**Kick-off: driverless pallet stacker**

We sell warehouse trucks through dealers. They keep losing orders from small plants that want pallets moved and stacked overnight without a driver. We will build a driverless pallet stacker for them, 150 a year. It is a middle-priced product: dearer than a hand-guided stacker, but its price must stay within reach of a plant that buys one or two.

What it has to do:

- Lift 1400 kg, centred 600 mm from the fork face, to 1600 mm. A full laden lift may take 20 s.
- Take pallets 800 to 1200 mm wide with a 100 mm entry height, including pallets with boards all round the bottom. EUR pallets must also go from their 800 mm side, with 600 mm between the outer blocks.
- Drive at 1.5 m/s empty and at least 1 m/s laden.
- Stack at right angles from a 2.9 m aisle.
- Pass gates 1.8 m wide and 2.1 m high.
- Weigh no more than 2700 kg with its load, because many customers have upper floors and goods lifts.
- Cope with dry, dusty halls, floors uneven by 8 mm and short ramps of 3 %.
- Work among people on foot, to ISO 3691-4, and find its way without wires or tape in the floor.
- Handle 20 pallets an hour for three hours, then charge itself.

If it dies in an aisle, two people must be able to lower the load and push the truck away without power. Dealers must be able to get fork arms and wheels as ordinary spares, and to change the battery without a crane.

We have a normal vehicle builder's shop with cutting, forming, welding, machining and painting. Our suppliers cast, forge, mould and form plastics, cut gears, wind springs, and make hydraulics and electronics.

The designer's answer:

**Closed pallets decide the layout**

A counterbalanced truck would reach into any pallet. But its load hangs about 0.85 m ahead of the front axle: 1400 × 0.85 = 1190 kg m. With the truck's own centre 0.7 m behind that axle, balance alone takes 1.7 t. That makes 3.1 t with the load, against 2.7 t allowed. Legs under the forks are light and narrow, but their rollers can't stand on the floor through a closed bottom.

So the legs straddle the pallet. They stand 1290 mm apart, which leaves 45 mm each side of a 1200 mm pallet, and measure 1570 mm outside. The load centre lies at x = 1445 and the leg rollers' pivots at 1473, so the load stays inside the wheelbase, by only 28 mm.

**Legs that stay low**

The legs are 85 mm high, so a load that overhangs its pallet passes above them. I estimate 840 kg on each leg. The root moment is 840 × 9.81 × 0.693 = 5.7 kN m. A 140 × 60 × 10 tube in S355 has a section modulus of 58 cm³, so it sees 98 MPa. The 50 mm base plate takes the moment on as twist, about 53 MPa in its 160 mm wide bar.

Each leg ends in two 80 mm rollers on a rocker, which share the weight at 420 kg each against a rating of 750. The rocker tilts 5 degrees each way, a 9 mm difference between its rollers.

**One wheel that drives and steers**

The leg rollers can't swivel in that height, so the truck must turn about their line. Two fixed drive wheels under the body would fight them. One steered drive wheel, turning 90 degrees each way, lets the truck pivot midway between its legs.

Rolling at 2 % takes 2300 × 9.81 × 0.02 = 450 N, and a 3 % ramp adds 680 N. The bought drive unit gives 105 N m at the wheel, or 910 N, and 260 N m at peak, or 2260 N. Ramps must therefore be short.

Grip comes from two springs of 63 N/mm, pressed 32 mm: 4 kN, plus 1 kN of the drive's own weight. Parallel links keep the drive upright over 10 mm up and down. In an 8 mm dip 4 kN is left. Only some 620 kg rests on the front laden, and 590 kg empty, so springs a third stronger would lift the two castors that steady the body.

Turning the 75 mm tyre on the spot takes about 0.8 × 5000 × 0.019 = 76 N m at a high friction of 0.8; for grip I count on only 0.5. The servo gives 1.27 N m through 50:1 and a 96:24 gear pair, 215 N m after losses. A crossed roller ring carries the drive.

**A short mast for low gates**

With a single-stage mast, the carriage's upper rollers would need a track to 2150 mm, above the gate. Two stages stand at about 1.4 m when lowered. With no driver to look through the mast, one ram can stand in its middle.

The ram lifts the inner mast 800 mm, and two leaf chains double that. It carries twice the load, forks and carriage, plus the inner mast: 2 × 1604 × 9.81 + 98 × 9.81 = 32.4 kN. A 50 mm bore needs 165 bar for that and has 210. At 6.8 l/min the forks rise at 115 mm/s. Shut valves hold the load without current, which a ball screw would need a brake for.

Each chain pulls 7.9 kN against 49 kN. The payload presses each carriage roller with 1400 × 9.81 × 0.69 / (2 × 0.368) = 12.9 kN; the rollers bear 48 kN. They run in 110 × 54 × 14 channels. The carriage's anchor nuts take up 67 mm of chain wear.

**Forks on a standard frame**

The fork frame follows ISO 2328 class 2 A. Arms of 120 × 45 mm see 700 × 9.81 × 600 / 40,500 = 102 MPa at the heel. Sprung pins hold them at 640 mm over both, or at 550 mm for the EUR pallet's 600 mm gap. Lowered, they lie between 40 and 85 mm, with 15 mm left under the pallet's deck.

**Seeing people, and stopping for them**

Three safety scanners, one at the front and one on each leg, watch the floor; a contact edge and three stop buttons back them up. A safety controller drops the contactors and the drives' torque, and opens the leads of brake and lowering valve. The brake could hold 16 × 24 / 0.115 = 3.3 kN, but the tyre grips only about 2.5 kN. Laden at 1.2 m/s on a level floor the truck then needs 0.66 m plus reaction time. Down a 3 % ramp, at the 2400 kg it may come to and with the drive wheel in an 8 mm dip, only 0.5 × 4 − 0.71 = 1.29 kN slows it, so I set the scanners' fields for 1.34 m plus reaction time. Grip on dust has to be measured.

The navigation lidar stands on a post, its top at 1858 mm, above the lowered mast.

**150 a year: cut, bend and weld**

At this number no casting or injection tool pays. The frame, mast and carriage are S355 plate and section, flame- or laser-cut or sawn, then welded. The body's panels and boxes are S235 sheet, cut and bent. The bores of paired lugs are reamed in line after welding. Pins, stubs and sheaves are turned. The cover is 4 mm ABS, vacuum-formed over one tool, which asks for draft and generous radii. Its sides taper by 2.6 degrees, except for the last 143 mm beside the roof, which run parallel. Drive unit, pump, ram, forks, wheels, bearings and sensors are bought.

**Leads that have to move**

The motor's leads hang in a free loop between a cleat and a grip on the turning motor. A spring reel pays out the carriage's lead. The fork tips' sensor leads run in 12 mm bores through the blades, with a bow at the heel so that the forks can shift. Controllers sit on one aluminium plate behind the cover, with their signal leads in slotted ducts.

**Building and servicing**

Weld and paint the frame. Build the drive on its carrier, lower the frame over drive and pump, and pin the links through two holes in the right side. Stand the ram, fit the wheels, then lower carriage and inner mast together into the outer mast. Anchor the chains and hang the forks. Controller plate, battery, post and cover follow. The 58 kg battery slides out sideways through a hatch, onto a trolley. Four screws and two plugs free the cover.

**Check against the brief**

- 1400 kg to 1600 mm: met; the fork tops reach 1685 mm.
- Full lift in 20 s: met by calculation, 14 s.
- Pallets: met, with 45 mm beside a 1200 mm one and 25 mm beside each fork in the EUR gap.
- Speed: 1.5 m/s empty and 1.2 m/s laden, met with the body leading. With forks leading or raised it is held to 0.3 m/s.
- Aisle of 2.9 m: met. The front corner sweeps 1.53 m and a 1200 mm square load 0.83 m; with 0.2 m to spare that is 2.56 m.
- Gates: met, 1570 wide and 1858 mm high.
- 2700 kg: met on an estimated 900 kg of truck, 2300 kg in all. Solid forks and heavy sections may add up to 100 kg; to be weighed.
- Floor: met for dips of 8 mm. On a hump of 8 mm the drive wheel presses with 6 kN, slightly more than the 5.8 kN on the front of the empty truck, so the castors may lift by about 2 mm. Springs of 40 N/mm, pressed 50 mm, must replace those of 63 N/mm; the wheel then presses with 5.6 kN there, to be tested. A square 8 mm edge: missed from standstill under full load, where the first rollers need 2 × 420 × 9.81 × 0.75 = 6.2 kN of push and the tyre grips 2.5 kN. No larger roller fits the low legs, so after a stop there the control backs the truck off and takes the edge at 0.3 m/s. Its 2300 × 0.3² / 2 = 104 J then exceed the 1680 × 9.81 × 0.004 = 66 J that it takes to lift the load by half the step, as the rockers do; to be tested.
- Ramps of 3 %: met for pull, 1.13 of 2.26 kN at peak. That is 24 % over the motor's rating, so its heating limits their length and must be worked out.
- Dust: not shown. The bulkhead's 18 vents and the underside round the drive are open, so sealed controllers and contactors must be chosen.
- ISO 3691-4 and navigation: to be tested, once the safety functions' performance levels are worked out.
- 20 pallets an hour: unproven. Each gets 180 s, 14 of them for a full lift; the rest depends on distances to be asked of the buyer.
- Three hours: to be tested. I reckon 0.9 kWh an hour against 4.3 kWh, 80 % of it usable, so nearly four hours. Two copper strips on the left side charge it at the dock, 144 Ah in 1.4 hours at 100 A; the dock has still to be designed.
- Dead truck: met by calculation. With the isolator switched off and the cover removed, a knob lowers the load and two screws free the brake. The truck would still roll only the way its drive wheel points, so the servo has a handwheel on a second shaft end. It is reached from the front and has 68 mm of room under the battery tray. It takes 76 / (200 × 0.85) = 0.45 N m, or 16 N at its radius of 28 mm, and 50 turns for 90 degrees. On a level floor two people then push with 450 / 2 = 225 N each.
- Battery change: met without a crane; its 190 × 330 mm end passes a 206 × 346 mm opening.
- Spares: met for the wheels, bought in 80 × 70, 125 × 50 and 230 × 75 mm, missed for the fork arms. Their hooks are standard, but the sensor pocket and the long bore make them a special order. Plain catalogue arms must replace them, with sensors on the carriage that reach beyond the fork tips; whether they see enough from there has to be tested.
- Price: not costed; quotes and shop hours are needed before release.

One weak spot I can't accept: the leg's root has no gusset, and I estimate 300,000 full-load lifts for its weld, so it belongs in the yearly inspection. If it cracks, a raised load can come down on someone, so the root must get a gusset, worked out for the truck's whole life and clear of the pallet. The gusset, the plain fork arms and the softer springs aren't in the model that follows, and all hold up its release.

Weak spots still open: the paired leg rollers scrub when the truck pivots, so their tread life must be tested. The raised mast stands in the lidar's rear view, so navigation must be proved with that sector masked.

design.py (build123d, millimetres) builds the pieces and their assembly, and ends with product, the parts list, where each made piece names the folder of its shop programs. Its other words: bodies: what moves as one, the first standing still; joins: how the copies of a body hold; joints: a tree, each at 0 in the pose drawn; stops: copies that meet at the end of a range; loops: pins that close a linkage; couples: gears, screws, belts and cables; rolls: how it runs on the floor; springs: their two ends; cables: drawn only; order: each copy with the way it comes from, and how far; show: about six seconds of the product at work; along: threaded on before the wire is fixed; carries: the load of its use; yearly: how many are made in a year; spec: the ratings, loads, sizes and flows of such a product; drives: what moves each axis; tools: tool points with their payload. Part 1 of 6:

FILE: design.py
"""Driverless straddle pallet stacker, 1400 kg to 1600 mm.

x runs from the bumper to the fork tips, -y is the left side with the charging plate, z = 0 is the floor.
"""

import math
from functools import cache

from build123d import *


SIDES = (-1, 1)  # left, right
CLEAR = {3: 3.4, 4: 4.5, 5: 5.5, 6: 6.6, 8: 9, 10: 11, 12: 13.5, 16: 17.5}  # ISO 273 clearance holes
PITCH = {3: 0.5, 4: 0.7, 5: 0.8, 6: 1, 8: 1.25, 10: 1.5, 12: 1.75, 16: 2, 16.66: 1.337, 22: 1.5}
LEAD_IN = 0.5
CLIP = {35: (33, 1.5)}  # DIN 471: groove diameter and ring thickness by shaft
CLIP_PLAY = 0.1
WELD_PLAY = 0.3
SEAT_GRIP = 0.015  # M7 seats of outer rings that turn
DOWEL_GRIP, BUSH_GRIP = 0.018, 0.04  # m6 dowels and wrapped bushes in H7 holes
CLINCH_HOLE = 6.4  # self-clinching nuts M5
P_CLIP, P_CLIP_SCREW, P_CLIP_GAP = (4, 10, 1.2), 10, 0.2  # nylon P-clip: lead, width, band; its screw from the lead; between its legs
P_CLIP_AXIS, P_CLIP_LEGS = P_CLIP[0] / 2 + P_CLIP[2], 2 * P_CLIP[2] + P_CLIP_GAP
END_WASHER_D, END_WASHER_T = 32, 6

# Body
BODY_HALF = 435
BODY_TOP = 1295
BODY_BACK = 620
BODY_CHAMFER = 35
BELLY_Z = 35
SIDE_T = 6
SIDE_BEND_R = 8
SIDE_IN = BODY_HALF - SIDE_T
DECK_HALF = 295
BULK_T = 8
BULK_X = BODY_BACK - BULK_T
VENT = (140, 8, 3, 6)  # slot length, width, columns, rows
VENT_Z = 1170
SEAM = 2
LOW_LOOM_Z = 108  # cables and the pressure pipe pass the walls at this height
LOOM_HOLE, PIPE_HOLE = 24, 32  # an M12 plug passes the first with its grommet, the pipe's union nut the second
TIE_X, TIE_Z, DECK_TIE_Y, TRAY_TIE_Y = 410, (540, 310), 215, 190  # looms tied to the side panels, the top deck and the tray's lip
TIE_BORE, POWER_TIE_BORE, TIE_LIFT = 16, 26, 6
SKIRT_TIE_Y = (80, 180)  # the front scanner's lead is tied along the skirt, clear of the turning drive
ACCESS_D, ACCESS_RISE = 56, 10  # in the right side: reamer, link pins and driver pass straight through
HATCH_WAY, HATCH_LAP, HATCH_T = (392, 598, 1036), (18, 26), 4  # the battery's way out through the right side: x from, x to, top
HATCH_SCREW_PITCH, HATCH_SCREW_OFF = 85, 15

# Cover
COVER_WALL = 4
COVER_DRAFT = 2.6
COVER_EDGE_X = 360
COVER_NOSE_X = 100
COVER_BOW_R = 2400
COVER_CORNER_R = 110
COVER_EASE_X, COVER_EASE_R = 362, 400  # from the drafted sides into the ears
COVER_BLEND_R = 18
EAR_X, EAR_Z, EAR_R = 505, 1172, 25
TOP_SLOPE = 7
BROW_OUT, BROW_Z, BROW_SLOPE, BROW_RUN = 32, 1067, 16, 116
TONGUE_HALF, TONGUE_Z, TONGUE_FLANK = 142, 985, (-1.1, 1, -0.33)
RECESS_X, RECESS_Z = 122, (505, 820)
RECESS_SILL, RECESS_LINTEL = (1, 0, -0.9), (1, 0, 0.5)
SCOOP_Z, SCOOP_HALF = 335, 165
SCOOP_ROOF, SCOOP_FLANK = (1, 0, 0.35), (1, 0.6, 0.6)
TAB_SCREW, TAB_Z = 56, (327, 873)
TAB_L, TAB_W, TAB_T, TAB_ROOT_X = 80, 36, 6, 371
COVER_SLEEVE, COVER_HOLE = (6.2, 8, 4.2), 9  # the sleeves take the screws' preload, and the plastic can grow round them
STRIP_X, STRIP_L, STRIP_W, STRIP_H = 330, 580, 18, 6
STRIP_LEAD_Y, STRIP_HOLE = -270, 10

# Skirt and bumper
SKIRT_T, SKIRT_BEND_R, SKIRT_TOP = 8, 12, 220
SKIRT_X, SKIRT_HALF, SKIRT_CHAMFER = 112, 530, 116
SKIRT_BACK = COVER_EDGE_X + SEAM + SKIRT_T
WELL_X, WELL_HALF, WELL_R = 155, 395, 70  # opening in the skirt's deck
RAIL_T, RAIL_BEND_R, RAIL_Z, LEDGE_TOP = 6, 30, 40, 110
RAIL_X, RAIL_HALF, RAIL_CHAMFER, RAIL_BACK = 62, 585, 140, 350
EDGE_DEEP, EDGE_Z = 44, (32, 88)
EDGE_SCREW_Z, EDGE_SCREW_Y, EDGE_SCREW_X, EDGE_ACCESS = 66, (110, 340), 300, 14
EDGE_LEAD_Y, SENSOR_HOLE = -225, 12  # the small holes pass an M8 plug

# Base and legs
BASE_T, BASE_TOP, BASE_X = 50, 85, (400, 780)
HOOK_RELIEF_X, HOOK_RELIEF_Y = 766, (150, 325)  # the forks' lower hooks sink into it as the chains wear
LEG_W, LEG_H, LEG_R = 140, 60, 15
LEG_WALL = 10  # the rated load swings the root by 83 MPa; the weld's toes there are ground
LEG_IN = 645  # clears a 1200 pallet by 45
LEG_Y = LEG_IN + LEG_W / 2
LEG_Z = BASE_TOP - LEG_H
LEG_CAP_T, LEG_END = 6, 1350
LEG_X = BASE_X[0] + LEG_CAP_T
TIP_L, TIP_R = 245, 50
TIP_WINDOW, TIP_WINDOW_R = (24, 222, 95), 12  # from, to, width
LOAD_D, LOAD_W, LOAD_HUB_D = 80, 70, 62
LOAD_PITCH = 104  # the two rollers of a leg share its 840 kg on a rocker
PIVOT_X, PIVOT_Z, PIVOT_D = sum(TIP_WINDOW[:2]) / 2, 46, 20
ROCKER_T, ROCKER_R, ROCKER_CREST = 10, 18, (20, 80)  # the crest by its half width and top
ROCKER_STOP_Z, ROCKER_NOTCH = 72, (16.6, 64)  # a pin in a notch (width, floor) ends the swing at a 9 mm step
LOAD_BEARING = (20, 47, 14)  # 6204
AXLE_PLAY, AXLE_END, AXLE_GRIP = 0.02, 16, 0.04
PIVOT_LOCK_Y, PIVOT_NECK = -59, (17, 9)
SPACER_PLAY, SPACER_WALL = 0.3, 3.5
LOAD_WASHER_T = 2
ROCKER_IN = LOAD_W / 2 + LOAD_WASHER_T + SPACER_PLAY / 2

# Castors
CASTOR_X, CASTOR_Y = 260, 330
CASTOR_D, CASTOR_W, CASTOR_H, CASTOR_TRAIL = 125, 50, 170, 50  # on a bump one castor alone takes 430 kg
CASTOR_PLATE, CASTOR_GRID = (110, 140, 6), (80, 105)
CASTOR_HUB, CASTOR_AXLE, CASTOR_RACE, CASTOR_RACE_H = 58, 15, 90, 14
SHELF_T, SHELF_IN = 12, 255

# Mast
CHANNEL_W, CHANNEL_H, CHANNEL_T = 110, 54, 14  # a roller presses with 13.3 kN: 680 MPa on its track, 160 MPa in the flange
MAST_X = 705
MAST_BACK = MAST_X - CHANNEL_W / 2
OUTER_Y, OUTER_TOP = 370, 1375
CHANNEL_GAP = 5
INNER_Y, INNER_Z = OUTER_Y - CHANNEL_H - CHANNEL_GAP, (100, 1355)
STROKE = 800
TOP_TIE_T, TOP_TIE_Z = 20, (1335, 1380)
FINGER_GAP = MAST_BACK - BODY_BACK  # 25 at least (ISO 13854) from the top tie and the deck to all that moves past them
TOP_TIE_X = MAST_BACK - FINGER_GAP - TOP_TIE_T
TIE_LUG_T, TIE_LUG_L, TIE_LUG_Z = 15, 100, 1298
SLING_D, SLING_AT = 26, (636, 1322)
STRAP_T, STRAP_L, STRAP_H, STRAP_Z = 12, 135, (170, 110), (380, 1170)
INNER_TIE_T, INNER_TIE_H, INNER_TIE_Z = 12, 80, 130
CROSSHEAD_T = 35
ROLLER_D, ROLLER_BORE, ROLLER_W, ROLLER_RACE, ROLLER_EDGE = 81.5, 35, 30, 52, 2
STUB_COLLAR, STUB_SPIGOT, STUB_L = (45, 6), (16, 5), 40.6  # a fillet weld round the collar carries the roller at 50 MPa
STUB_SEAT = STUB_SPIGOT[1] + 1  # blind in the inner channels, so that the carriage's pads run on unbroken webs
PAD_D, PAD_T, PAD_STEM, PAD_GRIP = 30, 3.2, (20, 9), 0.08
PAD_SHIM = (20.2, 28, 1)  # 0 to 2 mm of shims set the side play to 0.2; they back a pad to its rim, 13 MPa at 3.7 kN
INNER_ROLLER_Z, CARRIAGE_ROLLER_Z = (130, 530), (142, 510)  # as far apart as the stroke allows
DRIVER_HOLE = 10  # in the inner channels, for the sheave pins' keeper screws
MAST_SWITCH_Y = -200

# Ram, sheaves and chains
RAM_X = 709
RAM_BORE, RAM_TUBE, RAM_ROD = 50, 60, 35
RAM_BOTTOM, RAM_PISTON, RAM_GLAND = 40, 50, 80
RAM_FOOT, RAM_BOLT_Y, RAM_PILOT, RAM_SPIGOT = (70, 116, 15), 45, (20, 8), 20
RAM_FLOAT = 3  # the rod's spigot finds its own line in the crosshead
RAM_STAY_Z, RAM_BOSS, RAM_STAY_D = 1035, 45, 22
BREATHER_D, BREATHER_BORE = 16, 4  # vents the room over the piston, right under the gland
PORT_THREAD, PORT_BOSS, PORT_DEEP = 16.66, 26, 12  # G3/8
PIPE_D, PIPE_WALL, PIPE_BEND_R = 12, 1.5, 30
UNION_FLATS, UNION_L, UNION_SEAT = 22, 29, 11  # ISO 8434-1, 12 L
CHAIN_Y, CHAIN_PITCH, CHAIN_H, CHAIN_W, CHAIN_PLATE = 100, 15.875, 15, 20.4, 2.48  # ISO 4347 LH1034 (BL 534), laced 3 x 4
CHAIN_PITCHES = 137  # 2175 from pin to pin; an odd count has an inner link at both ends
SHEAVE_TREAD, SHEAVE_D, SHEAVE_W, SHEAVE_GROOVE = 80, 100, 56, 22  # a tread of five pitches, midway between the bearings
CHAIN_R = (SHEAVE_TREAD + CHAIN_H) / 2
SHEAVE_Z = INNER_Z[1] - SHEAVE_D / 2 - 9  # a slack chain can't climb out between flange and crosshead
SHEAVE_BEARING, SHEAVE_WEB = (25, 62, 25.4), 55  # 3305, 7.9 kN on each against 20 kN static; the bore between the two
SHEAVE_Y = CHAIN_Y - SHEAVE_W / 2
SHEAVE_GAP, SHEAVE_LUG_T, SHEAVE_LUG_W = 4, 12, 70
PIN_SPIGOT, PIN_TAIL, PIN_PLAY = 16, 2, 0.04
KEEPER_T, KEEPER_R, KEEPER_REACH = 6, (14, 8), 24  # keeps a pin from turning and from sliding out
ANCHOR_HEAD, ANCHOR_FLATS, ANCHOR_SHANK = (26, 27.5), 16, (16, 135)  # the carriage's nuts take up 67, over 3 % of wear, and let out 12
ANCHOR_SLOT, ANCHOR_TONGUE = (5.2, 18), 2.2  # a comb for the two pairs of plates of the chain's inner link
ANCHOR_PIN, ANCHOR_PIN_Z = 6, 20
E_CLIP = (5, 11, 0.7)  # DIN 6799: groove, outside, thickness
ANCHOR_GRIP = ANCHOR_HEAD[0] + 0.3
BASE_ANCHOR_Z = BASE_TOP - BASE_T + ANCHOR_SHANK[1]  # under the head, screwed through the whole plate
CHAIN_LEGS = CHAIN_PITCHES * CHAIN_PITCH - math.pi * CHAIN_R  # both straight runs together
CARRIAGE_ANCHOR_Z = 2 * (SHEAVE_Z - ANCHOR_PIN_Z) - BASE_ANCHOR_Z - CHAIN_LEGS
CHAIN_LUG_Z, CHAIN_LUG_T, CHAIN_LUG_X, CHAIN_LUG_IN, CHAIN_LUG_TONGUE = 250, 20, 722, 42, 60
WIRE_X, WIRE_Y, WIRE_BOX, WIRE_GRID, WIRE_END_L = 735, 185, (56, 56, 70), 76, 16
REEL_X, REEL_Y, REEL, REEL_AXIS, REEL_GRID = 710, -157, (130, 56), 73, 150  # spring reel of the carriage lead
REEL_LEAD_D, REEL_LEAD_R = 6, 52
CLAMP_W, CLAMP_SCREW, CLAMP_CAP, LEAD_CLAMP_Z = 16, 14, 8, 340  # clamp of the carriage lead: width, screw beside the lead, height over it

# Carriage and forks
CARRIAGE_X, BACK_T, FRAME_T = 768, 12, 20
CARRIAGE_Z, FRAME_H, FRAME_LIP, LIP_H, LIP_ANGLE, FORK_DROP = 116, 407, 16, 13, 20, 76  # ISO 2328 class 2 A
BACK_HALF, FRAME_HALF, FRAME_BAR = 320, 385, 70
SPANNER_WINDOW, BACK_WINDOW_Z = (76, 190, 345), (365, 440)  # width, from, to: the anchors' nuts are reached from the fork side
BACKREST_HALF, BACKREST_TOP, BACKREST_FOOT = 378, 620, 395
BACKREST_SCREWS = [(side * 352, z) for side in SIDES for z in (420, 490)]
CHEEK_Y, CHEEK_T, CHEEK_X, CHEEK_Z, CHEEK_CLEAR = INNER_Y - CHANNEL_H - CHANNEL_GAP, 20, 665, 112, 10  # a sinking carriage lands on its rollers, clear of the reel
FORK_W, FORK_T, FORK_L = 120, 45, 1150  # 315 MPa in the heel at three times the rated load (ISO 2330)
FORK_Y, FORK_EURO_Y = 260, 215  # the notches: 640 over the forks, and 550 for the 600 between the blocks of an EN 13698-1 pallet
FORK_OVERRUN, NOTCH = 15, (16, 12)
FORK_Z = CARRIAGE_Z - FORK_DROP
FORK_TOP = FORK_Z + FORK_T
SHANK_X = CARRIAGE_X + BACK_T + FRAME_T
FORK_X = SHANK_X + FORK_T
FRAME_TOP = CARRIAGE_Z + FRAME_H
HEEL_R, HOOK_W, HOOK_H, HOOK_REACH, HOOK_PLAY = 20, (100, 80), (30, 23), 31, (0.5, 2)  # upper and lower hook
LATCH_D, LATCH_COLLAR, LATCH_KNOB, LATCH_LIFT = 14, (17, 6), (22, 12), 12
LATCH_THREAD, LATCH_HEX = 22, 8
NOSE_L, NOSE_TIP_W, NOSE_R, TAPER_L, FORK_TIP_T = 80, 70, 20, 350, 25
TIP_SENSOR, TIP_SENSOR_GRID, TIP_POCKET = (40, 20, 12), 24, (95, 24, 11)  # the pocket by length, width and roof
FORK_BORE, FORK_BORE_Z, FORK_BORE_MOUTH = 12, 67, 2  # deep-drilled from heel to pocket near the neutral axis; it passes an M8 plug
HEEL_CLIP_Y, FRAME_CLIP_AT, CLIP_TAP = 40, (55, 150), 10  # P-clips at both ends of a fork lead's bow
JUNCTION, JUNCTION_Z, JUNCTION_GRID = (60, 110, 28), 330, 96
HEEL, HEEL_Z, HEEL_GRID = (80, 40, 26), 135, 64
HEEL_FACE_D, HEEL_FACE_Z = 24, FORK_TOP + 20  # it looks at the wood of an EN 13698-1 pallet, standing or carried

# Drive and steering
DRIVE_X = 320
WHEEL_D, WHEEL_W, WHEEL_RIM_D = 230, 75, 190
WHEEL_Z = WHEEL_D / 2
WHEEL_FACE_Y, WHEEL_DISC_T, WHEEL_PILOT, WHEEL_PCD, WHEEL_BOLTS = 22, 12, 45, 75, 5
BEVEL_RATIO, HELICAL_RATIO, LAY_Y = 5, 4.8, 87
CROWN_R, BEVEL_R, INPUT_R = 70, 14, 15
CASE_FLANGE_D, CASE_FLANGE_T = 276, 15
CASE_BOLTS = (200, 140)
MOTOR_Z, MOTOR_D, MOTOR_L, MOTOR_SHAFT = 330, 128, 200, 20
BRAKE_H, ENCODER_H = 48, 40
RELEASE_SCREW, RELEASE_Y, RELEASE_LIFT = (6, 35), 55, 3  # screwed down, two of them draw the armature off the brake's disc
MODULE, RING_TEETH, PINION_TEETH, BACKLASH = 3, 96, 24, 0.15
GEAR_Z, GEAR_W, GEAR_BOSS = 285, 25, (212, 2)
GEAR_BORE, GEAR_PILOT, PILOT_PLAY = 146, 5, 0.04
SLEW_BORE, SLEW_D, SLEW_H, SLEW_TRACK, SLEW_ROLLER = 160, 295, 35, 227.5, 14
SLEW_INNER_PCD, SLEW_OUTER_PCD, SLEW_HOLES, SLEW_SINK = 184, 270, 12, (17.5, 10.8)
SLEW_PLAY = 0.06
SLEW_Z = GEAR_Z + GEAR_W + GEAR_BOSS[1]
CARRIER_T, CARRIER_R, CARRIER_BORE, CARRIER_SEAT = 20, 160, 242, 3
CARRIER_Z = SLEW_Z + SLEW_H - CARRIER_SEAT
CARRIER_TOP = CARRIER_Z + CARRIER_T
CARRIER_TAIL, CARRIER_NOTCH = (245, 180), (190, 65)
STEER_ANGLE, STEER_RATIO = -45, 50
STEER_REACH = MODULE * (RING_TEETH + PINION_TEETH) / 2
STEER_AT = (STEER_REACH * math.cos(math.radians(STEER_ANGLE)), STEER_REACH * math.sin(math.radians(STEER_ANGLE)))
SERVO_FLANGE, SERVO_GRID, SERVO_NOSE, SERVO_SHAFT = (86, 10), 70, (55, 36), 20
SERVO_GEAR, SERVO_MOTOR = (80, 86), (60, 140)
HANDWHEEL = (56, 4, 16)  # on the servo's second shaft end: diameter, underside and top over the motor
ANGLE_AT = (STEER_AT[0], -STEER_AT[1])  # the steering encoder meshes with the ring gear opposite the servo
ANGLE_BODY, ANGLE_FLANGE, ANGLE_GRID, ANGLE_PINION_W = (58, 78), (96, 8), 80, 12
PINION_W, PINION_HUB, KEY = 27, (40, 14), (6, 32)
PINION_Z = GEAR_Z - 2
KEYWAY_R = 12.8
FLAG_T, FLAG_LIFT, FLAG_R, FLAG_W = 8, 33, 150, 30
FLAG_ANGLES = (150, 210)
STOP_PIN, STOP_PIN_AT = (12, 40), (26, 138)
SWITCH, SWITCH_SEAT, SWITCH_GRID, HOME_X = (26, 50, 12), 7.5, 36, -140

# Suspension
LINK_L, LINK_W, LINK_R, LINK_WAIST = 100, 76, 22, 28
LINK_X, LINK_Z, LINK_PIN = 578, (400, 540), 20
BUSH_D, BUSH_L, BUSH_FLANGE = 23, 21.5, (30, 1.5)
LUG_T, LUG_EDGE, LINK_PLAY = 15, 27, 0.8  # the frame's lugs are ribs from base plate to tray: under 80 MPa in a brake stop
LUG_Y = (LINK_W + LINK_PLAY) / 2 + BUSH_FLANGE[1]
SPRING_X, SPRING_Y = 528, 110
SPRING_D, SPRING_WIRE, SPRING_L, SPRING_FREE, SPRING_COILS = 60, 9, 130, 162, 8  # 63 N/mm each: 5 kN on the wheel
SPRING_SHELF_T, GUIDE_D, GUIDE_ROD_L, GUIDE_THREAD, GUIDE_TAP = 15, 40, 100, 20, 25  # the nuts start on free springs and draw them down
BUMP, DROOP = 10, 10
CARRIER_PIN_X = LINK_X - LINK_L
KEEPER_ANGLES = {LINK_X: (90, 90), CARRIER_PIN_X: (90, -90)}  # of the lower and the upper pin, from x toward z
SPRING_SHELF_HALF = SPRING_Y - LUG_Y - LUG_T

# Battery, pump and controller plate
TRAY_X, TRAY_Z, TRAY_T, TRAY_LIP = 376, 690, 6, 50
BATTERY_X, BATTERY_Y, BATTERY, BATTERY_FOOT_L, BATTERY_GRID = 495, -55, (190, 600, 330), 30, 150
BATTERY_RAIL, BATTERY_PLAY, BATTERY_STOP = (40, 4, 690), 1, (100, 30, 8)  # angle: leg, wall, length
PUMP_Y, PUMP_Z, PUMP_GRID = 275, 450, (160, 80)
PANEL_X, PANEL_T, PANEL_HALF, PANEL_Z = 364, 6, 415, (700, 1200)
PANEL_LUG, PANEL_SCREW_Y, PANEL_SCREW_Z = (50, 40, 8), 397, (740, 1120)
FOOT_T, FOOT_EDGE, UNIT_DEEP, STUD_H = 4, 7, 56, 12  # mounting flange of a unit, its holes from the edge, its depth, its terminals
ROW_Z, TROUGH_Z, TROUGH_Y = (785, 965, 1132), (885, 1045), 365  # three rows of gear, wiring ducts between and beside them
TROUGH, TROUGH_WALL, TROUGH_SLOT, TROUGH_PITCH = (40, 102), 2, 14, 20
GEAR_ON_PANEL = {  # across, row, width, height
    "Pump controller": (-260, 0, 150, 150),
    "Minus bar": (-143, 0, 60, 150),
    "Traction controller": (0, 0, 200, 150),
    "Steering controller": (180, 0, 150, 110),
    "Charge fuses": (300, 0, 84, 110),
    "Battery socket": (-305, 1, 60, 110),
    "Main fuse": (-240, 1, 50, 110),
    "Precharge resistor": (-187, 1, 40, 110),
    "Main contactor": (-130, 1, 56, 110),
    "Pump fuse": (-68, 1, 50, 110),
    "Branch fuses": (5, 1, 84, 110),
    "Converter": (120, 1, 130, 110),
    "Computer": (-155, 2, 230, 124),
    "Cover socket": (305, 2, 50, 110),
}
GEAR_ON_BULKHEAD = {  # across, z, width, height; beside the way to the charging strips
    "Plus contactor": (355, 545, 56, 110),
    "Strip monitor": (300, 545, 40, 110),
    "Minus contactor": (245, 545, 56, 110),
}
GEAR = GEAR_ON_PANEL | GEAR_ON_BULKHEAD
CHARGE_TIE_AT = (450, 626)  # holds their signal leads on the left side panel
POWER_STUDS = ("in", "out", "upper", "lower", "plus", "minus", "B+", "B-", "U", "V", "W", "M+", "M-")
MOTOR_LEADS = {"U": (24, 10), "V": (0, 10), "W": (-24, 10), "encoder": (-12, 7), "speed": (12, 7), "brake": (38, 5)}  # y and diameter
SAFE_MOTOR_LEADS = {"speed": "speed", "brake": "brake out"}  # these come from the safety controller's terminals
CONTACTOR_TERMINALS = {"in": (0, 24), "out": (0, -24), "coil": (-14, 0), "mirror": (14, 0)}
TWO_POLES = {"upper": (0, 24), "lower": (0, -24)}
TERMINALS = {  # on the front of each unit, across and up
    "Pump controller": {"B+": (50, 35), "B-": (50, -14), "M+": (5, -40), "M-": (-35, -40), "logic": (-60, 35), "run": (-40, 35), "stop": (-20, 35), "bus in": (0, 35), "bus out": (20, 35)},
    "Minus bar": {"battery": (-13, 42), "steering": (13, 42), "converter": (13, 14), "pump": (-13, -14), "traction": (13, -14), "charger": (-13, -42)},
    "Traction controller": {"B+": (-75, 35), "B-": (-75, -14), "bus in": (80, 35), "stop": (60, 35), "logic": (40, 35), "brake": (20, 35), "bus out": (-40, 35)}
    | {name: (-y, -35 if d > 7 else -10) for name, (y, d) in MOTOR_LEADS.items() if name not in SAFE_MOTOR_LEADS},
    "Steering controller": {name: (20 * k - 60, 20) for k, name in enumerate(("bus out", "supply", "return", "logic", "stop", "bus in"))} | {"motor": (0, -20), "encoder": (25, -20), "home": (-35, -20)},
    "Charge fuses": {"socket in": (-20, 24), "socket out": (-20, -24), "strips in": (20, 24), "strips out": (20, -24)},
    "Plus contactor": CONTACTOR_TERMINALS,
    "Strip monitor": {"plus strip": (10, -24), "minus strip": (-10, -24), "signal": (0, 24)},
    "Minus contactor": CONTACTOR_TERMINALS,
    "Battery socket": {"plus": (0, 24), "minus": (0, -24), "bus": (-15, 0)},
    "Main fuse": TWO_POLES,
    "Precharge resistor": TWO_POLES,
    "Main contactor": CONTACTOR_TERMINALS,
    "Pump fuse": TWO_POLES,
    "Branch fuses": {"steering in": (-20, -24), "steering out": (-20, 24), "control in": (20, 24), "control out": (20, -24)},
    "Converter": {name: (20 * (k % 5) - 40, 48 * (k // 5) - 24) for k, name in enumerate((
        "supply", "return", "pump", "traction", "steering", "computer", "safety", "key", "network", "lamps"))},
    "Computer": {name: (20 * k - 85, -20) for k, name in enumerate(("battery", "screen", "lidar", "camera", "gauge", "radio", "supply", "bus", "network"))},
    "Cover socket": {"stop in": (-5, -26), "strip in": (12, -26), "stop": (10, 10), "strip": (-10, 26)},
    "Safety controller": {name: (20 * (k % 9) - 80, 33 - 22 * (k // 9)) for k, name in enumerate((
        "right stop", "right scanner", "front scanner", "angle", "speed", "left scanner", "edge", "left stop", "brow stop",
        "contactor", "mirror", "pump", "traction", "steering", "mast foot", "mast top", "carriage", "pendant",
        "valve out", "inlet", "start", "reset", "plus mirror", "plus coil", "strips", "minus mirror", "minus coil",
        "bus", "brake in", "brake out", "supply", "network", "valve in", "charge in"))},
    "Network switch": {"computer": (-5, 25), "safety": (-5, 0), "supply": (-5, -25)},
}
SOCKET_NOSE, BATTERY_PLUG, PLUG_PIN = (40, 76, 12), (36, 72, 56), (12, 24)  # the socket's mouth passes through the plate
BATTERY_GLANDS = {"plus": (70, 70), "minus": (30, 70), "bus": (50, 120)}  # on its right end, across and up
PUMP_FITTINGS = {"port": ((38, -16), PORT_BOSS, 18), "valve": ((-30, 8), 38, 55), "pressure": ((20, 18), 20, 45)}  # place, diameter, length
HAND_VALVE_AT, HAND_VALVE_STEM, HAND_VALVE_KNOB, HAND_VALVE_DEEP = (2, -22), (12, 18), (24, 14), 18  # unscrewed, it lets the load down without power
PIPE_CORNERS = (525, 150, 370)  # x and y of its way round the turning drive, x of its riser
ARM_X, ARM_Z, ARM_T, ARM_W, ARM_LIP = 160, 676, 4, 120, 50  # carries the fixed end of the motor leads' loop
CLEAT, CLEAT_GRID, CLEAT_Z = (114, 20, 24), 100, 642
DIN_Y, DIN_Z, DIN_L, DIN_GRID = 115, ROW_Z[2], 280, 262
DIN_W, DIN_H, DIN_CROWN, DIN_T = 35, 7.5, 27, 1  # EN 60715 top-hat rail
SAFETY, SAFETY_Y = (180, 100, UNIT_DEEP), 80
ETHERNET, ETHERNET_Y = (40, 100, UNIT_DEEP), 205
BOARD, BOARD_Y, BOARD_Z, BOARD_GRID, STANDOFF_H = (140, 90, 2.4), 265, ROW_Z[1], (130, 80), 10
BOARD_OUTPUTS = ("right line", "left line", "strip", "beacon", "head lamp", "valve", "pump run", "charge coil")
BOARD_PLUG_H = 9
BOARD_INPUTS = ("pressure", "height", "bus", "supply")
TERMINALS["Board"] = {name: (14 * k - 49, -36) for k, name in enumerate(BOARD_OUTPUTS)} | {name: (28 * k - 42, 36) for k, name in enumerate(BOARD_INPUTS)}

# Post, screen and head
SHEET_T, SHEET_R = 3, 4
POST_X, POST_HALF = (535, 588), 148
POST_FOOT_T, POST_FOOT_X, POST_FOOT_HALF = 8, (510, 606), 190
POST_BOLTS = [(x, side * 172) for x in (527, 590) for side in SIDES]
POST_Z = BODY_TOP + POST_FOOT_T
POST_WINDOW = (544, 578, 100)  # x from, x to, half width
BRACKET_T, BRACKET_Y, BRACKET_X = 6, 135, (514, 470)
PILLAR_D, PILLAR_L, PILLAR_TAP = 14, 80, 12
SCREEN_HALF, SCREEN_Z, SCREEN_R = 195, (1420, 1608), 22
SCREEN_X = POST_X[0] - PILLAR_L - 2 * SHEET_T
SCREEN_MID = SCREEN_X + SHEET_T + PILLAR_L / 2
SCREEN_SCREWS = [(side * 176, z) for side in SIDES for z in (1439, 1589)]
SCREEN_WINDOW = (60, 1450, 1490)  # half width, z from, z to
DISPLAY, DISPLAY_BEZEL, DISPLAY_BODY = (222, 138), (254, 164, 4), (226, 140, 36)
DISPLAY_Z, DISPLAY_GRID = 1510, (242, 152)
BUTTON_Y, BUTTON_Z, BUTTON_HOLE = 155, (1550, 1508), 22.3
GAUGE = (44, 24, 8)
PENDANT_Y, PENDANT_HOLE = -54, 16.2  # socket for a hand control, under the screen box
PENDANT_FLANGE, PENDANT_TAIL, PENDANT_NUT = (20, 4), (16, 15), (19, 3)  # IEC 61076-2-101, M12 A
HEAD_Z, HEAD_X, HEAD_HALF, HEAD_NOSE_HALF = 1712, 330, 150, 50
HEAD_LID_Z = HEAD_Z + SHEET_T + PILLAR_L
HEAD_TOP = HEAD_LID_Z + SHEET_T
HEAD_SCREWS = [(x, side * 128) for x in (440, 566) for side in SIDES]
LIDAR_X, LIDAR_D, LIDAR_H, LIDAR_PCD, LEVEL_T = 385, 104, 56, 70, 4
BEACON_X, BEACON_Z, BEACON_D, BEACON_H, BEACON_GRID = 478, 1770, 84, 80, 44
CAMERA, CAMERA_Z, CAMERA_GRID = (76, 30, 12), 1762, 56
HEAD_LAMP, HEAD_LAMP_X, HEAD_LAMP_GRID = (34, 70, 22), 352, 58
HEAD_CLIP_RUN, HEAD_CLIP_Z = 18, 1737  # the screw in the head's left cheek, from the nose's corner; it holds the lamp's lead
RADIO, RADIO_AT, RADIO_SCREW_Y, RADIO_WHIP = (40, 44, 75), (576, -366), -328, (10, 72)

# Fittings on the sides and the base
STOP_X, STOP_Z, BROW_STOP_Z = 460, 925, 1070
STOP_PLATE, STOP_GRID, STOP_WINDOW = (150, 150), 126, 96
STOP_GUARD, STOP_GUARD_FLOOR, STOP_DISC_D = (64, 22), 1.5, 60
STOP_HEAD, BROW_STOP_HEAD = (40, 20, 39), (30, 14, 24)  # diameter, underside, top
ISOLATOR_X, ISOLATOR_Z, ISOLATOR, ISOLATOR_GRID = 460, 1108, (70, 80, 60), (52, 62)  # in the right side
ISOLATOR_KNOB, ISOLATOR_STUDS, ISOLATOR_LEAD_Y = (44, 26), {"in": -20, "out": 20}, 300  # the studs by their height on its back
INLET_X, INLET_Z, INLET, INLET_GRID, INLET_CAP = 490, 585, (70, 76, 60), (56, 62), (50, 14)  # socket for a hand charger, in the right side
INLET_STUDS, INLET_STUD_L, INLET_PILOT = {"plus": 15, "minus": -15}, 28, 24  # the pilot contact's socket beside the studs
LINE_X, LINE_Z, LINE_FOOT, LINE_GRID = 584, 1120, (64, 72), (50, 58)
LINE_LAMP, LINE_PIVOT, LINE_TILT = (38, 28, 38), (14, 30), 62  # its line lies on the floor 280 outside the leg
CHARGE_X, CHARGE_Z = 497, 388
CHARGE_BOX, CHARGE_BOX_Y = (240, 128, 72), -531
CHARGE_NECK, CHARGE_NECK_Z = (120, 80, 4, 8), 410
CHARGE_FLANGE, CHARGE_GRID = (130, 170, 6), (96, 136)
CHARGE_PAD, CHARGE_PAD_GRID, CHARGE_STRIP = (236, 126, 12), (212, 96), (170, 30, 56)
CHARGE_WINDOW, CHARGE_STUD_X, CHARGE_STUD_L = (80, 44), 18, 26
CHARGE_MOUTH = (160, 86)  # the pad comes out of it with its lugs on
CHARGE_LEADS = [(-side * CHARGE_STUD_X, side * CHARGE_STRIP[2] / 2) for side in SIDES]
CHARGE_NECK_L = -CHARGE_BOX_Y - BODY_HALF - CHARGE_FLANGE[2]
SCANNER_D, SCANNER_H, SCANNER_FOOT, SCANNER_GRID = 68, 70, (72, 6), 60
SCANNER_SCREW_Y, SCANNER_LEAD_Z = 20, 18
LEG_SCANNER_X, FRONT_SCANNER_X = 462, 74
HOOD_T, HOOD_TOP, HOOD_X, HOOD_HALF, HOOD_CHEEK = 4, 196, 48, 52, (28, 55)
DUCT_W, DUCT_H, DUCT_END = 70, 48, 672
ROOF_TOP, ROOF_BACK, ROOF_FOOT = 84, 60, 36  # over a leg scanner: above the leg, its riser behind the scanner's axis, its foot on the duct
ROOF_SCREW_BACK, ROOF_GRID = 84, 32


def tan(degrees):
    return math.tan(math.radians(degrees))


def polar(r, degrees):
    return r * math.cos(math.radians(degrees)), r * math.sin(math.radians(degrees))


def grid(du, dv, u=0, v=0):
    """The corners of a hole pattern about (u, v); a pitch of 0 gives one row."""
    return [(u + a * du / 2, v + b * dv / 2) for a in (SIDES if du else (0,)) for b in (SIDES if dv else (0,))]


def ring(pcd, count, start=0):
    return [polar(pcd / 2, start + k * 360 / count) for k in range(count)]


def mirrored(half):
    """An outline that is symmetric about its first axis, from its half on the positive side."""
    return [*half, *[(u, -v) for u, v in half[::-1] if v]]


def pane(u0, u1, v0, v1, r=0, mode=Mode.ADD):
    """A rectangle between limits, in the open sketch."""
    with Locations(((u0 + u1) / 2, (v0 + v1) / 2)):
        if r:
            RectangleRounded(abs(u1 - u0), abs(v1 - v0), r, mode=mode)
        else:
            Rectangle(abs(u1 - u0), abs(v1 - v0), mode=mode)


def outline(points, mode=Mode.ADD):
    """A polygon in the open sketch, whichever way round its corners are listed."""
    turn = sum(a[0] * b[1] - a[1] * b[0] for a, b in zip(points, [*points[1:], points[0]]))
    Polygon(*(points if turn > 0 else points[::-1]), align=None, mode=mode)


def holes(points, d):
    with Locations(*points):
        Circle(d / 2, mode=Mode.SUBTRACT)


def corners(sketch, points):
    return [sketch.vertices().sort_by_distance((*p, 0))[0] for p in points]


def block(x0, x1, y0, y1, z0, z1, mode=Mode.ADD):
    with Locations(((x0 + x1) / 2, (y0 + y1) / 2, (z0 + z1) / 2)):
        Box(abs(x1 - x0), abs(y1 - y0), abs(z1 - z0), mode=mode)


def rod(d, start, end, at=((0, 0),), axis="z", mode=Mode.ADD):
    """Cylinders along an axis; at lists the two other coordinates of each."""
    mid = (start + end) / 2
    spots = [{"x": (mid, u, v), "y": (u, mid, v), "z": (u, v, mid)}[axis] for u, v in at]
    with Locations(*spots):
        Cylinder(d / 2, abs(end - start), rotation={"x": (0, 90, 0), "y": (90, 0, 0), "z": (0, 0, 0)}[axis], mode=mode)


def bore(d, start, end, at=((0, 0),), axis="z"):
    rod(d, start, end, at, axis, Mode.SUBTRACT)


def half_section(points):
    """The (radius, z) outline of a piece that is revolved about z."""
    with BuildSketch(Plane.XZ, mode=Mode.PRIVATE) as section:
        outline(points)
    return section.sketch


def blind_hole(d, mouth, way, depth, core=None, drilled=None, point=140):
    """The section of a hole on the axis: d to depth, then its core drill to the point."""
    core, drilled = core or d, drilled or depth
    steps = [(d / 2, depth), (core / 2, depth)] if core < d else []
    points = [(0, 0), (d / 2, 0), *steps, (core / 2, drilled), (0, drilled + core / 2 / tan(point / 2))]
    return half_section([(r, mouth + way * z) for r, z in points])


def tap_drill(d):
    return round(d - PITCH[d] + 0.01, 1)


def tapped_hole(d, mouth, way, depth):
    return blind_hole(d, mouth, way, depth, tap_drill(d), depth + 3 * PITCH[d])


def folded(plane, points, t, r):
    """The section of a bent sheet; its outside runs counter-clockwise through the points."""
    with BuildSketch(plane, mode=Mode.PRIVATE) as section:
        with BuildLine():
            outside = FilletPolyline(*points, radius=r + t)
            inside = FilletPolyline(*inset(points, t), radius=r)
            Line(outside @ 0, inside @ 0)
            Line(outside @ 1, inside @ 1)
        make_face()
    return section.sketch


def inset(points, t):
    """An open line moved by t to its left."""
    normals = [(Vector(b) - Vector(a)).normalized().rotate(Axis.Z, 90) for a, b in zip(points, points[1:])]
    moved = [Vector(p) + (m + n) * (t / (1 + m.dot(n))) for p, m, n in zip(points, [normals[0], *normals], [*normals, normals[-1]])]
    return [(p.X, p.Y) for p in moved]


def horseshoe(front, half, chamfer_size, back):
    return mirrored([(back, half), (front + chamfer_size, half), (front, half - chamfer_size)])


def on(point, way, across=None):
    """The place of a piece whose z points along way."""
    return Plane(point, x_dir=across, z_dir=way).location


def crosswise(x):
    """The place of a plate drawn in (y, z), its thickness from x toward the forks."""
    return Plane.YZ.offset(x).location


def lengthwise(y, t):
    """The place of a plate drawn in (x, z), its thickness from y toward the centre line."""
    return Plane.XZ.offset(-y if y > 0 else -y - t).location


def on_side(side, x, y, z):
    """The place of a fitting that faces outward from a side, its y upward."""
    return on((x, side * y, z), (0, side, 0), (-side, 0, 0))


def on_front(x, y, z):
    """The place of a fitting that faces the bumper, its y upward."""
    return on((x, y, z), (-1, 0, 0), (0, -1, 0))


def screws(places, points, z, flip=False):
    """Screws through a hole pattern of each place, their heads at its height z."""
    return [place * Pos(u, v, z) * Rot(180 * flip, 0, 0) for place in places for u, v in points]


SKIRT_LINE = horseshoe(SKIRT_X, SKIRT_HALF, SKIRT_CHAMFER, SKIRT_BACK)
RAIL_LINE = horseshoe(RAIL_X, RAIL_HALF, RAIL_CHAMFER, RAIL_BACK)
HEAD_LINE = horseshoe(HEAD_X, HEAD_HALF, HEAD_HALF - HEAD_NOSE_HALF, POST_X[1])
SIDE_LINE = [(BODY_HALF, BELLY_Z), (BODY_HALF, BODY_TOP - BODY_CHAMFER), (BODY_HALF - BODY_CHAMFER, BODY_TOP), (DECK_HALF, BODY_TOP)]
EDGE_FRONT_SCREWS = [(side * y, EDGE_SCREW_Z) for y in EDGE_SCREW_Y for side in SIDES]
MAST_SWITCH_Z = [INNER_TIE_Z + INNER_TIE_H / 2 + lift for lift in (0, STROKE)]
EAR_ROOT_Z = EAR_Z - (EAR_X - COVER_EDGE_X) * tan(TOP_SLOPE)
SCANNER_LEAD_HEIGHT = BASE_TOP + SCANNER_LEAD_Z
FRONT_LEAD_HEIGHT = HOOD_TOP - HOOD_T - SCANNER_LEAD_Z
SKIRT_LEADS = [(EDGE_LEAD_Y, EDGE_SCREW_Z), (0, FRONT_LEAD_HEIGHT)]
LEAD_Y = REEL_Y - REEL_LEAD_R
CLAMP_REACH = LEAD_Y + CHEEK_Y - CHEEK_T
BULK_LEADS = [(y, LOW_LOOM_Z) for y in (REEL_Y, WIRE_Y)]
ACCESS_HOLES = [(LINK_X, z + ACCESS_RISE) for z in LINK_Z]
HATCH_SCREWS = [(BATTERY_X + k * HATCH_SCREW_PITCH, z) for z in (TRAY_Z - HATCH_SCREW_OFF, HATCH_WAY[2] + HATCH_SCREW_OFF) for k in (-1, 0, 1)]
BATTERY_SCREW_Y = (BATTERY[1] + BATTERY_FOOT_L) / 2
ISOLATOR_LEADS = [(-ISOLATOR_LEAD_Y, ISOLATOR_Z + v) for v in ISOLATOR_STUDS.values()]
BASE_TAPS = ((10, 24, grid(0, 2 * RAM_BOLT_Y, RAM_X)), (6, 15, grid(0, WIRE_GRID, WIRE_X, WIRE_Y) + grid(0, REEL_GRID, REEL_X, REEL_Y)))  # thread, depth, places
ANGLE_SCREWS = [tuple(Vector(ANGLE_AT) + polar(side * ANGLE_GRID / 2, STEER_ANGLE))[:2] for side in SIDES]
CARRIER_CLAMPS = grid(190, 324, 125)  # hold the plate on the mill
CARRIER_HOLES = (
    (10, ring(SLEW_OUTER_PCD, SLEW_HOLES), "tapped"),
    (6, grid(SERVO_GRID, SERVO_GRID, *STEER_AT), "tapped"),
    (4, grid(0, SWITCH_GRID, HOME_X), "tapped"),
    (STOP_PIN[0], grid(0, 2 * STOP_PIN_AT[1], STOP_PIN_AT[0]), "reamed"),
    (CLEAR[12], grid(0, 2 * SPRING_Y, SPRING_X - DRIVE_X), "drilled"),
    (CLEAR[5], ANGLE_SCREWS, "drilled"),
)
FLAG_SCREWS = [polar(SLEW_INNER_PCD / 2, angle) for angle in FLAG_ANGLES]
RADIO_SCREWS = grid(RADIO[0] - 14, 0, 0, RADIO_SCREW_Y - RADIO_AT[1])
FRAME_CLIP_SCREWS = grid(2 * (FRAME_CLIP_AT[0] + P_CLIP_SCREW), 0, 0, FRAME_CLIP_AT[1])
ROOF_SCREWS = grid(ROOF_GRID, 0, 0, -ROOF_SCREW_BACK)
HEAD_CHEEK = Plane((HEAD_X, -HEAD_NOSE_HALF, HEAD_CLIP_Z), x_dir=(1, -1, 0), z_dir=(-1, -1, 0)).location * Pos(HEAD_CLIP_RUN, 0)


def cover_half(x):
    """Half the cover's width: drafted up to its side edges, parallel along the ears."""
    return SIDE_IN + COVER_WALL + (min(x, COVER_EASE_X) - TAB_ROOT_X) * tan(COVER_DRAFT)


TABS = [on((TAB_ROOT_X, side * SIDE_IN, z), (-tan(COVER_DRAFT), side, 0), (-1, -side * tan(COVER_DRAFT), 0)) for side in SIDES for z in TAB_Z]
COVER_TOP = Plane((EAR_X, 0, BODY_TOP), x_dir=(0, 1, 0), z_dir=(-tan(TOP_SLOPE), 0, 1))
STRIP_PLACE = COVER_TOP.location * Pos(0, EAR_X - STRIP_X)
BROW_X = COVER_NOSE_X - BROW_OUT


def unit_screws(name):
    """The mounting holes of an electric unit: two if it is narrow, else four."""
    _, _, w, h = GEAR[name]
    return grid(w - 2 * FOOT_EDGE if w > 100 else 0, h - 2 * FOOT_EDGE)


# ---------------------------------------------------------------- cover


def cover_plan(nose_x, wall, z):
    """The cover seen from above at height z: a bowed front, round corners, drafted sides."""
    back = EAR_X + 2 * COVER_BLEND_R
    with BuildSketch(Plane.XY.offset(z), mode=Mode.PRIVATE) as plan:
        outline(mirrored([(x, cover_half(x) - wall) for x in (back, COVER_EASE_X, 0)]))
        fillet([v for v in plan.vertices() if 0 < v.X < EAR_X], COVER_EASE_R - wall)
        with Locations((nose_x + COVER_BOW_R, 0)):
            Circle(COVER_BOW_R - wall, mode=Mode.INTERSECT)
        fillet([v for v in plan.vertices() if v.X < COVER_EDGE_X / 2 and abs(v.Y) > 1], COVER_CORNER_R - wall)
    return plan.sketch


def cover_swell(z, wall):
    """The brow above z, with the slope that leads back to the face."""
    z += wall * tan(BROW_SLOPE / 2)
    with BuildPart(mode=Mode.PRIVATE) as swell:
        extrude(cover_plan(BROW_X, wall, z), BODY_TOP + COVER_BLEND_R - z)
        loft([cover_plan(BROW_X, wall, z), cover_plan(BROW_X, wall + BROW_RUN * tan(BROW_SLOPE), z - BROW_RUN)], ruled=True)
    return swell.part


def faceted(facets, grow):
    """What lies behind the given planes (point, normal) at the cover's face; a plane off the middle counts on both sides."""
    with BuildPart(mode=Mode.PRIVATE) as lump:
        block(0, 2 * COVER_NOSE_X, -SKIRT_HALF, SKIRT_HALF, LEDGE_TOP, EAR_Z)
        for (x, y, z), (u, v, w) in facets:
            for side in SIDES if y else (1,):
                split(bisect_by=Plane((x, side * y, z), z_dir=(u, side * v, w)).offset(grow), keep=Keep.BOTTOM)
    return lump.part

@cache
def cover_form(wall):
    """The solid under the cover's skin (wall 0), or the room inside it, both running on past the trimmed edges."""
    foot = SKIRT_TOP - COVER_BLEND_R
    sill, lintel = ((RECESS_X, 0, z) for z in RECESS_Z)
    recess = faceted([(sill, (1, 0, 0)), (sill, RECESS_SILL), (lintel, RECESS_LINTEL)], wall)
    scoop = faceted([((COVER_NOSE_X, 0, SCOOP_Z), SCOOP_ROOF), ((COVER_NOSE_X, SCOOP_HALF, SCOOP_Z), SCOOP_FLANK)], wall)
    tongue = faceted([((BROW_X, TONGUE_HALF, BROW_Z), TONGUE_FLANK)], -wall)
    with BuildPart(mode=Mode.PRIVATE) as form:
        extrude(cover_plan(COVER_NOSE_X, wall, foot), BODY_TOP - foot)
        add([recess, scoop], mode=Mode.SUBTRACT)
        add(cover_swell(BROW_Z, wall))
        add(cover_swell(TONGUE_Z, wall) & tongue)
        split(bisect_by=COVER_TOP.offset(-wall), keep=Keep.BOTTOM)
        rim = [e for e in form.faces().sort_by(Axis.Z)[-1].edges() if e.center().X < EAR_X]
        chamfer(rim, BODY_CHAMFER - wall * (1 - tan(22.5)))
        fillet([e for e in creases(form.part) if foot + 1 < (e @ 0.5).Z < EAR_Z and (e @ 0.5).X < EAR_X], COVER_BLEND_R)
        fillet([e for e in creases(form.part) if EAR_Z < (e @ 0.5).Z and (e @ 0.5).X < EAR_X], COVER_BLEND_R - wall)
    return form.part


def creases(solid):
    """The edges at which two faces meet at an angle."""
    normals = {}
    for face in solid.faces():
        for edge in face.edges():
            normals.setdefault(edge, []).append(face.normal_at(edge @ 0.5))
    return [edge for edge, pair in normals.items() if len(pair) == 2 and pair[0].get_angle(pair[1]) > 10]


def cover_trim(gap=0):
    """The side view of the cover, or with a gap that of the notch which it needs in the side panels."""
    root = (COVER_EDGE_X + gap, EAR_ROOT_Z - gap)
    low, high = (0, BODY_TOP + BODY_CHAMFER) if gap else (SKIRT_TOP + 1, BODY_TOP + BODY_CHAMFER)
    with BuildSketch(Plane.XZ, mode=Mode.PRIVATE) as trim:
        outline([(0, low), (root[0], low), root, (EAR_X + gap, EAR_Z - gap), (EAR_X + gap, high), (0, high)])
        fillet(corners(trim, [root]), EAR_R - gap)
    return trim.sketch


def make_cover():
    with BuildPart() as cover:
        add(cover_form(0))
        add(cover_form(COVER_WALL), mode=Mode.SUBTRACT)
        extrude(cover_trim(), SKIRT_HALF, both=True, mode=Mode.INTERSECT)
        with Locations(*[tab * Pos(TAB_SCREW, 0) for tab in TABS]):
            Cylinder(COVER_HOLE / 2, 4 * COVER_WALL, mode=Mode.SUBTRACT)
        with Locations(STRIP_PLACE * Pos(STRIP_LEAD_Y, 0)):
            Cylinder(STRIP_HOLE / 2, 4 * COVER_WALL, mode=Mode.SUBTRACT)
        bore(BUTTON_HOLE, 0, COVER_NOSE_X, [(0, BROW_STOP_Z)], "x")
    return cover.part


def make_cover_tab():
    with BuildPart() as tab:
        with BuildSketch():
            pane(0, TAB_L, -TAB_W / 2, TAB_W / 2, 4)
            holes([(TAB_SCREW, 0)], 6)
        extrude(amount=-TAB_T)
    return tab.part


# ---------------------------------------------------------------- chassis


def make_base_plate():
    with BuildPart() as base:
        with BuildSketch():
            outline(mirrored([(BASE_X[1], LEG_IN), (BASE_X[0], LEG_IN), (BASE_X[0], BODY_HALF), (BODY_BACK, BODY_HALF)]))
            for side in SIDES:
                pane(HOOK_RELIEF_X, SHANK_X, *(side * y for y in HOOK_RELIEF_Y), 8, Mode.SUBTRACT)
        extrude(amount=-BASE_T)
        bore(RAM_PILOT[0], 0, -BASE_T, [(RAM_X, 0)])
        bore(16, 0, -BASE_T, grid(0, 2 * CHAIN_Y, RAM_X - CHAIN_R))
        for d, depth, points in BASE_TAPS:
            tap = Solid.revolve(tapped_hole(d, 0, -1, depth).face(), 360, Axis.Z)
            with Locations(*points):
                add(tap, mode=Mode.SUBTRACT)
    return base.part


def tube_section(plane, w, h, wall, r):
    with BuildSketch(plane, mode=Mode.PRIVATE) as section:
        RectangleRounded(w, h, r)
        RectangleRounded(w - 2 * wall, h - 2 * wall, r - wall, mode=Mode.SUBTRACT)
    return section.sketch


def make_leg():
    with BuildPart() as leg:
        extrude(tube_section(Plane.YZ, LEG_W, LEG_H, LEG_WALL, LEG_R), LEG_END - LEG_X)
        bore(5, 0, LEG_H, grid(SCANNER_GRID, SCANNER_GRID, LEG_SCANNER_X - LEG_X))
    return leg.part


def make_leg_cap():
    with BuildPart() as cap:
        with BuildSketch():
            RectangleRounded(LEG_W, LEG_H, LEG_R)
        extrude(amount=LEG_CAP_T)
    return cap.part


def make_leg_tip():
    start, end, width = TIP_WINDOW
    with BuildPart() as tip:
        with BuildSketch() as plan:
            pane(0, TIP_L, -LEG_W / 2, LEG_W / 2)
            fillet(plan.vertices().group_by(Axis.X)[-1], TIP_R)
            pane(start, end, -width / 2, width / 2, TIP_WINDOW_R, Mode.SUBTRACT)
        extrude(amount=LEG_H)
        bore(PIVOT_D, -LEG_W, LEG_W, [(PIVOT_X, PIVOT_Z - LEG_Z)], "y")
        bore(8, PIVOT_Z - LEG_Z, LEG_H, [(PIVOT_X, PIVOT_LOCK_Y)])
        bore(STOP_PIN[0], 0, LEG_W, [(PIVOT_X, ROCKER_STOP_Z - LEG_Z)], "y")
    return tip.part


def make_rocker():
    """About its pivot."""
    (crest_half, crest_top), (notch_w, notch_floor), axle_z = ROCKER_CREST, ROCKER_NOTCH, LOAD_D / 2 - PIVOT_Z
    crest = grid(2 * crest_half, 0, 0, crest_top - PIVOT_Z)
    with BuildPart() as rocker:
        with BuildSketch() as side:
            with Locations((0, axle_z)):
                SlotCenterToCenter(LOAD_PITCH, 2 * ROCKER_R)
            outline([*crest, *grid(LOAD_PITCH - ROCKER_R, 0, 0, axle_z + ROCKER_R)[::-1]])
            fillet(corners(side, crest), 6)
            pane(-notch_w / 2, notch_w / 2, notch_floor - PIVOT_Z, crest_top, 3, Mode.SUBTRACT)
            holes([(0, 0)], BUSH_D)
            holes(grid(LOAD_PITCH, 0, 0, axle_z), AXLE_END)
        extrude(amount=ROCKER_T)
    return rocker.part


def shaft_outline(d, start, end):
    """The outside of a plain round with a lead-in at each end."""
    return [(d / 2 - LEAD_IN, start), (d / 2, start + LEAD_IN), (d / 2, end - LEAD_IN), (d / 2 - LEAD_IN, end)]


def make_rocker_pin():
    neck_d, neck_w = PIVOT_NECK
    with BuildPart() as pin:
        revolve(half_section([(0, -LEG_W / 2), *shaft_outline(PIVOT_D - PIN_PLAY, -LEG_W / 2, LEG_W / 2), (0, LEG_W / 2)]))
        with BuildSketch(Plane.XZ):  # neck for the set screw
            pane(neck_d / 2, neck_d, PIVOT_LOCK_Y - neck_w / 2, PIVOT_LOCK_Y + neck_w / 2)
        revolve(mode=Mode.SUBTRACT)
    return pin.part


def make_load_axle():
    """Its ends are pressed into the rockers, up to the shoulders."""
    half = ROCKER_IN + ROCKER_T
    with BuildPart() as axle:
        revolve(half_section([(0, -half), *shaft_outline(AXLE_END + AXLE_GRIP, -half, half), (0, half)]))
        revolve(half_section([(0, -ROCKER_IN), *shaft_outline(LOAD_BEARING[0] - AXLE_PLAY, -ROCKER_IN, ROCKER_IN), (0, ROCKER_IN)]))
    return axle.part


def sleeve(inside, outside, length):
    with BuildPart() as tube:
        rod(outside, 0, length)
        bore(inside, 0, length)
    return tube.part


def bearing_spacer(shaft, length):
    return sleeve(shaft + SPACER_PLAY, shaft + 2 * SPACER_WALL, length)


def make_load_spacer():
    return bearing_spacer(LOAD_BEARING[0], LOAD_W - 2 * LOAD_BEARING[2])


def make_load_washer():
    return bearing_spacer(LOAD_BEARING[0], LOAD_WASHER_T)


def make_bulkhead():
    length, width, columns, rows = VENT
    edge = inset(SIDE_LINE, SIDE_T)[:-1]
    with BuildPart() as wall:
        with BuildSketch() as face:
            outline([*edge, *[(-y, z) for y, z in edge[::-1]]])
            fillet([v for v in face.vertices() if v.Y > EAR_Z], SIDE_BEND_R + 2)
            with Locations((0, VENT_Z)), GridLocations(length + 40, 2.5 * width, columns, rows):
                SlotOverall(length, width, mode=Mode.SUBTRACT)
            holes(BULK_LEADS, LOOM_HOLE)
            holes([(0, LOW_LOOM_Z)], PIPE_HOLE)
            holes([(0, RAM_STAY_Z)], CLEAR[10])
            holes(grid(*PUMP_GRID, PUMP_Y, PUMP_Z), 8)
            for name, (across, z, *_) in GEAR_ON_BULKHEAD.items():
                holes([(-across - u, z + v) for u, v in unit_screws(name)], 5)
            for z in MAST_SWITCH_Z:
                holes(grid(0, SWITCH_GRID, MAST_SWITCH_Y, z), 4)
                holes([(MAST_SWITCH_Y, z)], SENSOR_HOLE)
        extrude(amount=BULK_T)
    return wall.part


def stop_opening(mode):
    """The window and the tapped holes behind a stop plate, in the open sketch."""
    with Locations((STOP_X, STOP_Z)):
        RectangleRounded(STOP_WINDOW, STOP_WINDOW, 10, mode=mode)
        with GridLocations(STOP_GRID, STOP_GRID, 2, 2):
            Circle(5 / 2, mode=mode)


def side_panel(side):
    top = (BODY_TOP - 2 * SIDE_T, BODY_TOP)
    with BuildPart() as panel:
        extrude(folded(Plane.YZ, SIDE_LINE, SIDE_T, SIDE_BEND_R), BODY_BACK, dir=(1, 0, 0))
        extrude(cover_trim(SEAM), SKIRT_HALF, both=True, mode=Mode.SUBTRACT)
        with BuildSketch(Plane.XZ.offset(-BODY_HALF)):
            with Locations(*grid(*LINE_GRID, LINE_X, LINE_Z)):
                Circle(5 / 2)
            with Locations((LINE_X, LINE_Z)):
                Circle(SENSOR_HOLE / 2)
            with Locations((LEG_SCANNER_X, LOW_LOOM_Z)):
                Circle(LOOM_HOLE / 2)
            if side < 0:
                stop_opening(Mode.ADD)
                with Locations((CHARGE_X, CHARGE_NECK_Z)):
                    SlotOverall(*CHARGE_WINDOW)
                    with GridLocations(*CHARGE_GRID, 2, 2):
                        Circle(CLEAR[6] / 2)
            else:
                with Locations((ISOLATOR_X, ISOLATOR_Z)):
                    Circle(ISOLATOR_KNOB[0] / 2 + 1)
                    with GridLocations(*ISOLATOR_GRID, 2, 2):
                        Circle(CLEAR[5] / 2)
                with Locations((INLET_X, INLET_Z)):
                    Circle(INLET_CAP[0] / 2 + 1)
                    with GridLocations(*INLET_GRID, 2, 2):
                        Circle(CLEAR[5] / 2)
                with Locations(*ACCESS_HOLES):
                    Circle(ACCESS_D / 2)
                pane(*HATCH_WAY[:2], TRAY_Z, HATCH_WAY[2], 6)
                with Locations(*HATCH_SCREWS):
                    Circle(6 / 2)
        extrude(amount=SIDE_T, mode=Mode.SUBTRACT)
        if side < 0:
            bore(5, *top, [(RADIO_AT[0] + u, -RADIO_AT[1] - v) for u, v in RADIO_SCREWS])
            bore(SENSOR_HOLE, *top, [(RADIO_AT[0], -RADIO_AT[1])])
            mirror(about=Plane.XZ, mode=Mode.REPLACE)
    return panel.part


def make_left_side():
    return side_panel(-1)


def make_right_side():
    return side_panel(1)


def make_battery_hatch():
    (x0, x1, top), (beside, beyond) = HATCH_WAY, HATCH_LAP
    with BuildPart() as hatch:
        with BuildSketch():
            pane(x0 - beside, x1 + beside, TRAY_Z - beyond, top + beyond, 10)
            holes(HATCH_SCREWS, CLEAR[6])
            stop_opening(Mode.SUBTRACT)
        extrude(amount=HATCH_T)
    return hatch.part


def post_window():
    x0, x1, half = POST_WINDOW
    pane(x0, x1, -half, half, 8, Mode.SUBTRACT)


def make_top_deck():
    with BuildPart() as deck:
        with BuildSketch():
            pane(EAR_X + SEAM, BODY_BACK, -DECK_HALF, DECK_HALF)
            post_window()
            holes(POST_BOLTS, 6)
        extrude(amount=-SIDE_T)
    return deck.part


def make_skirt():
    with BuildPart() as skirt:
        extrude(folded(Plane.XY.offset(BELLY_Z), SKIRT_LINE, SKIRT_T, SKIRT_BEND_R), SKIRT_TOP - SKIRT_T - BELLY_Z, dir=(0, 0, 1))
        bore(EDGE_ACCESS, 0, WELL_X, EDGE_FRONT_SCREWS, "x")
        bore(EDGE_ACCESS, -LEG_IN, LEG_IN, [(EDGE_SCREW_X, EDGE_SCREW_Z)], "y")
        bore(LOOM_HOLE, 0, WELL_X, SKIRT_LEADS, "x")
    return skirt.part
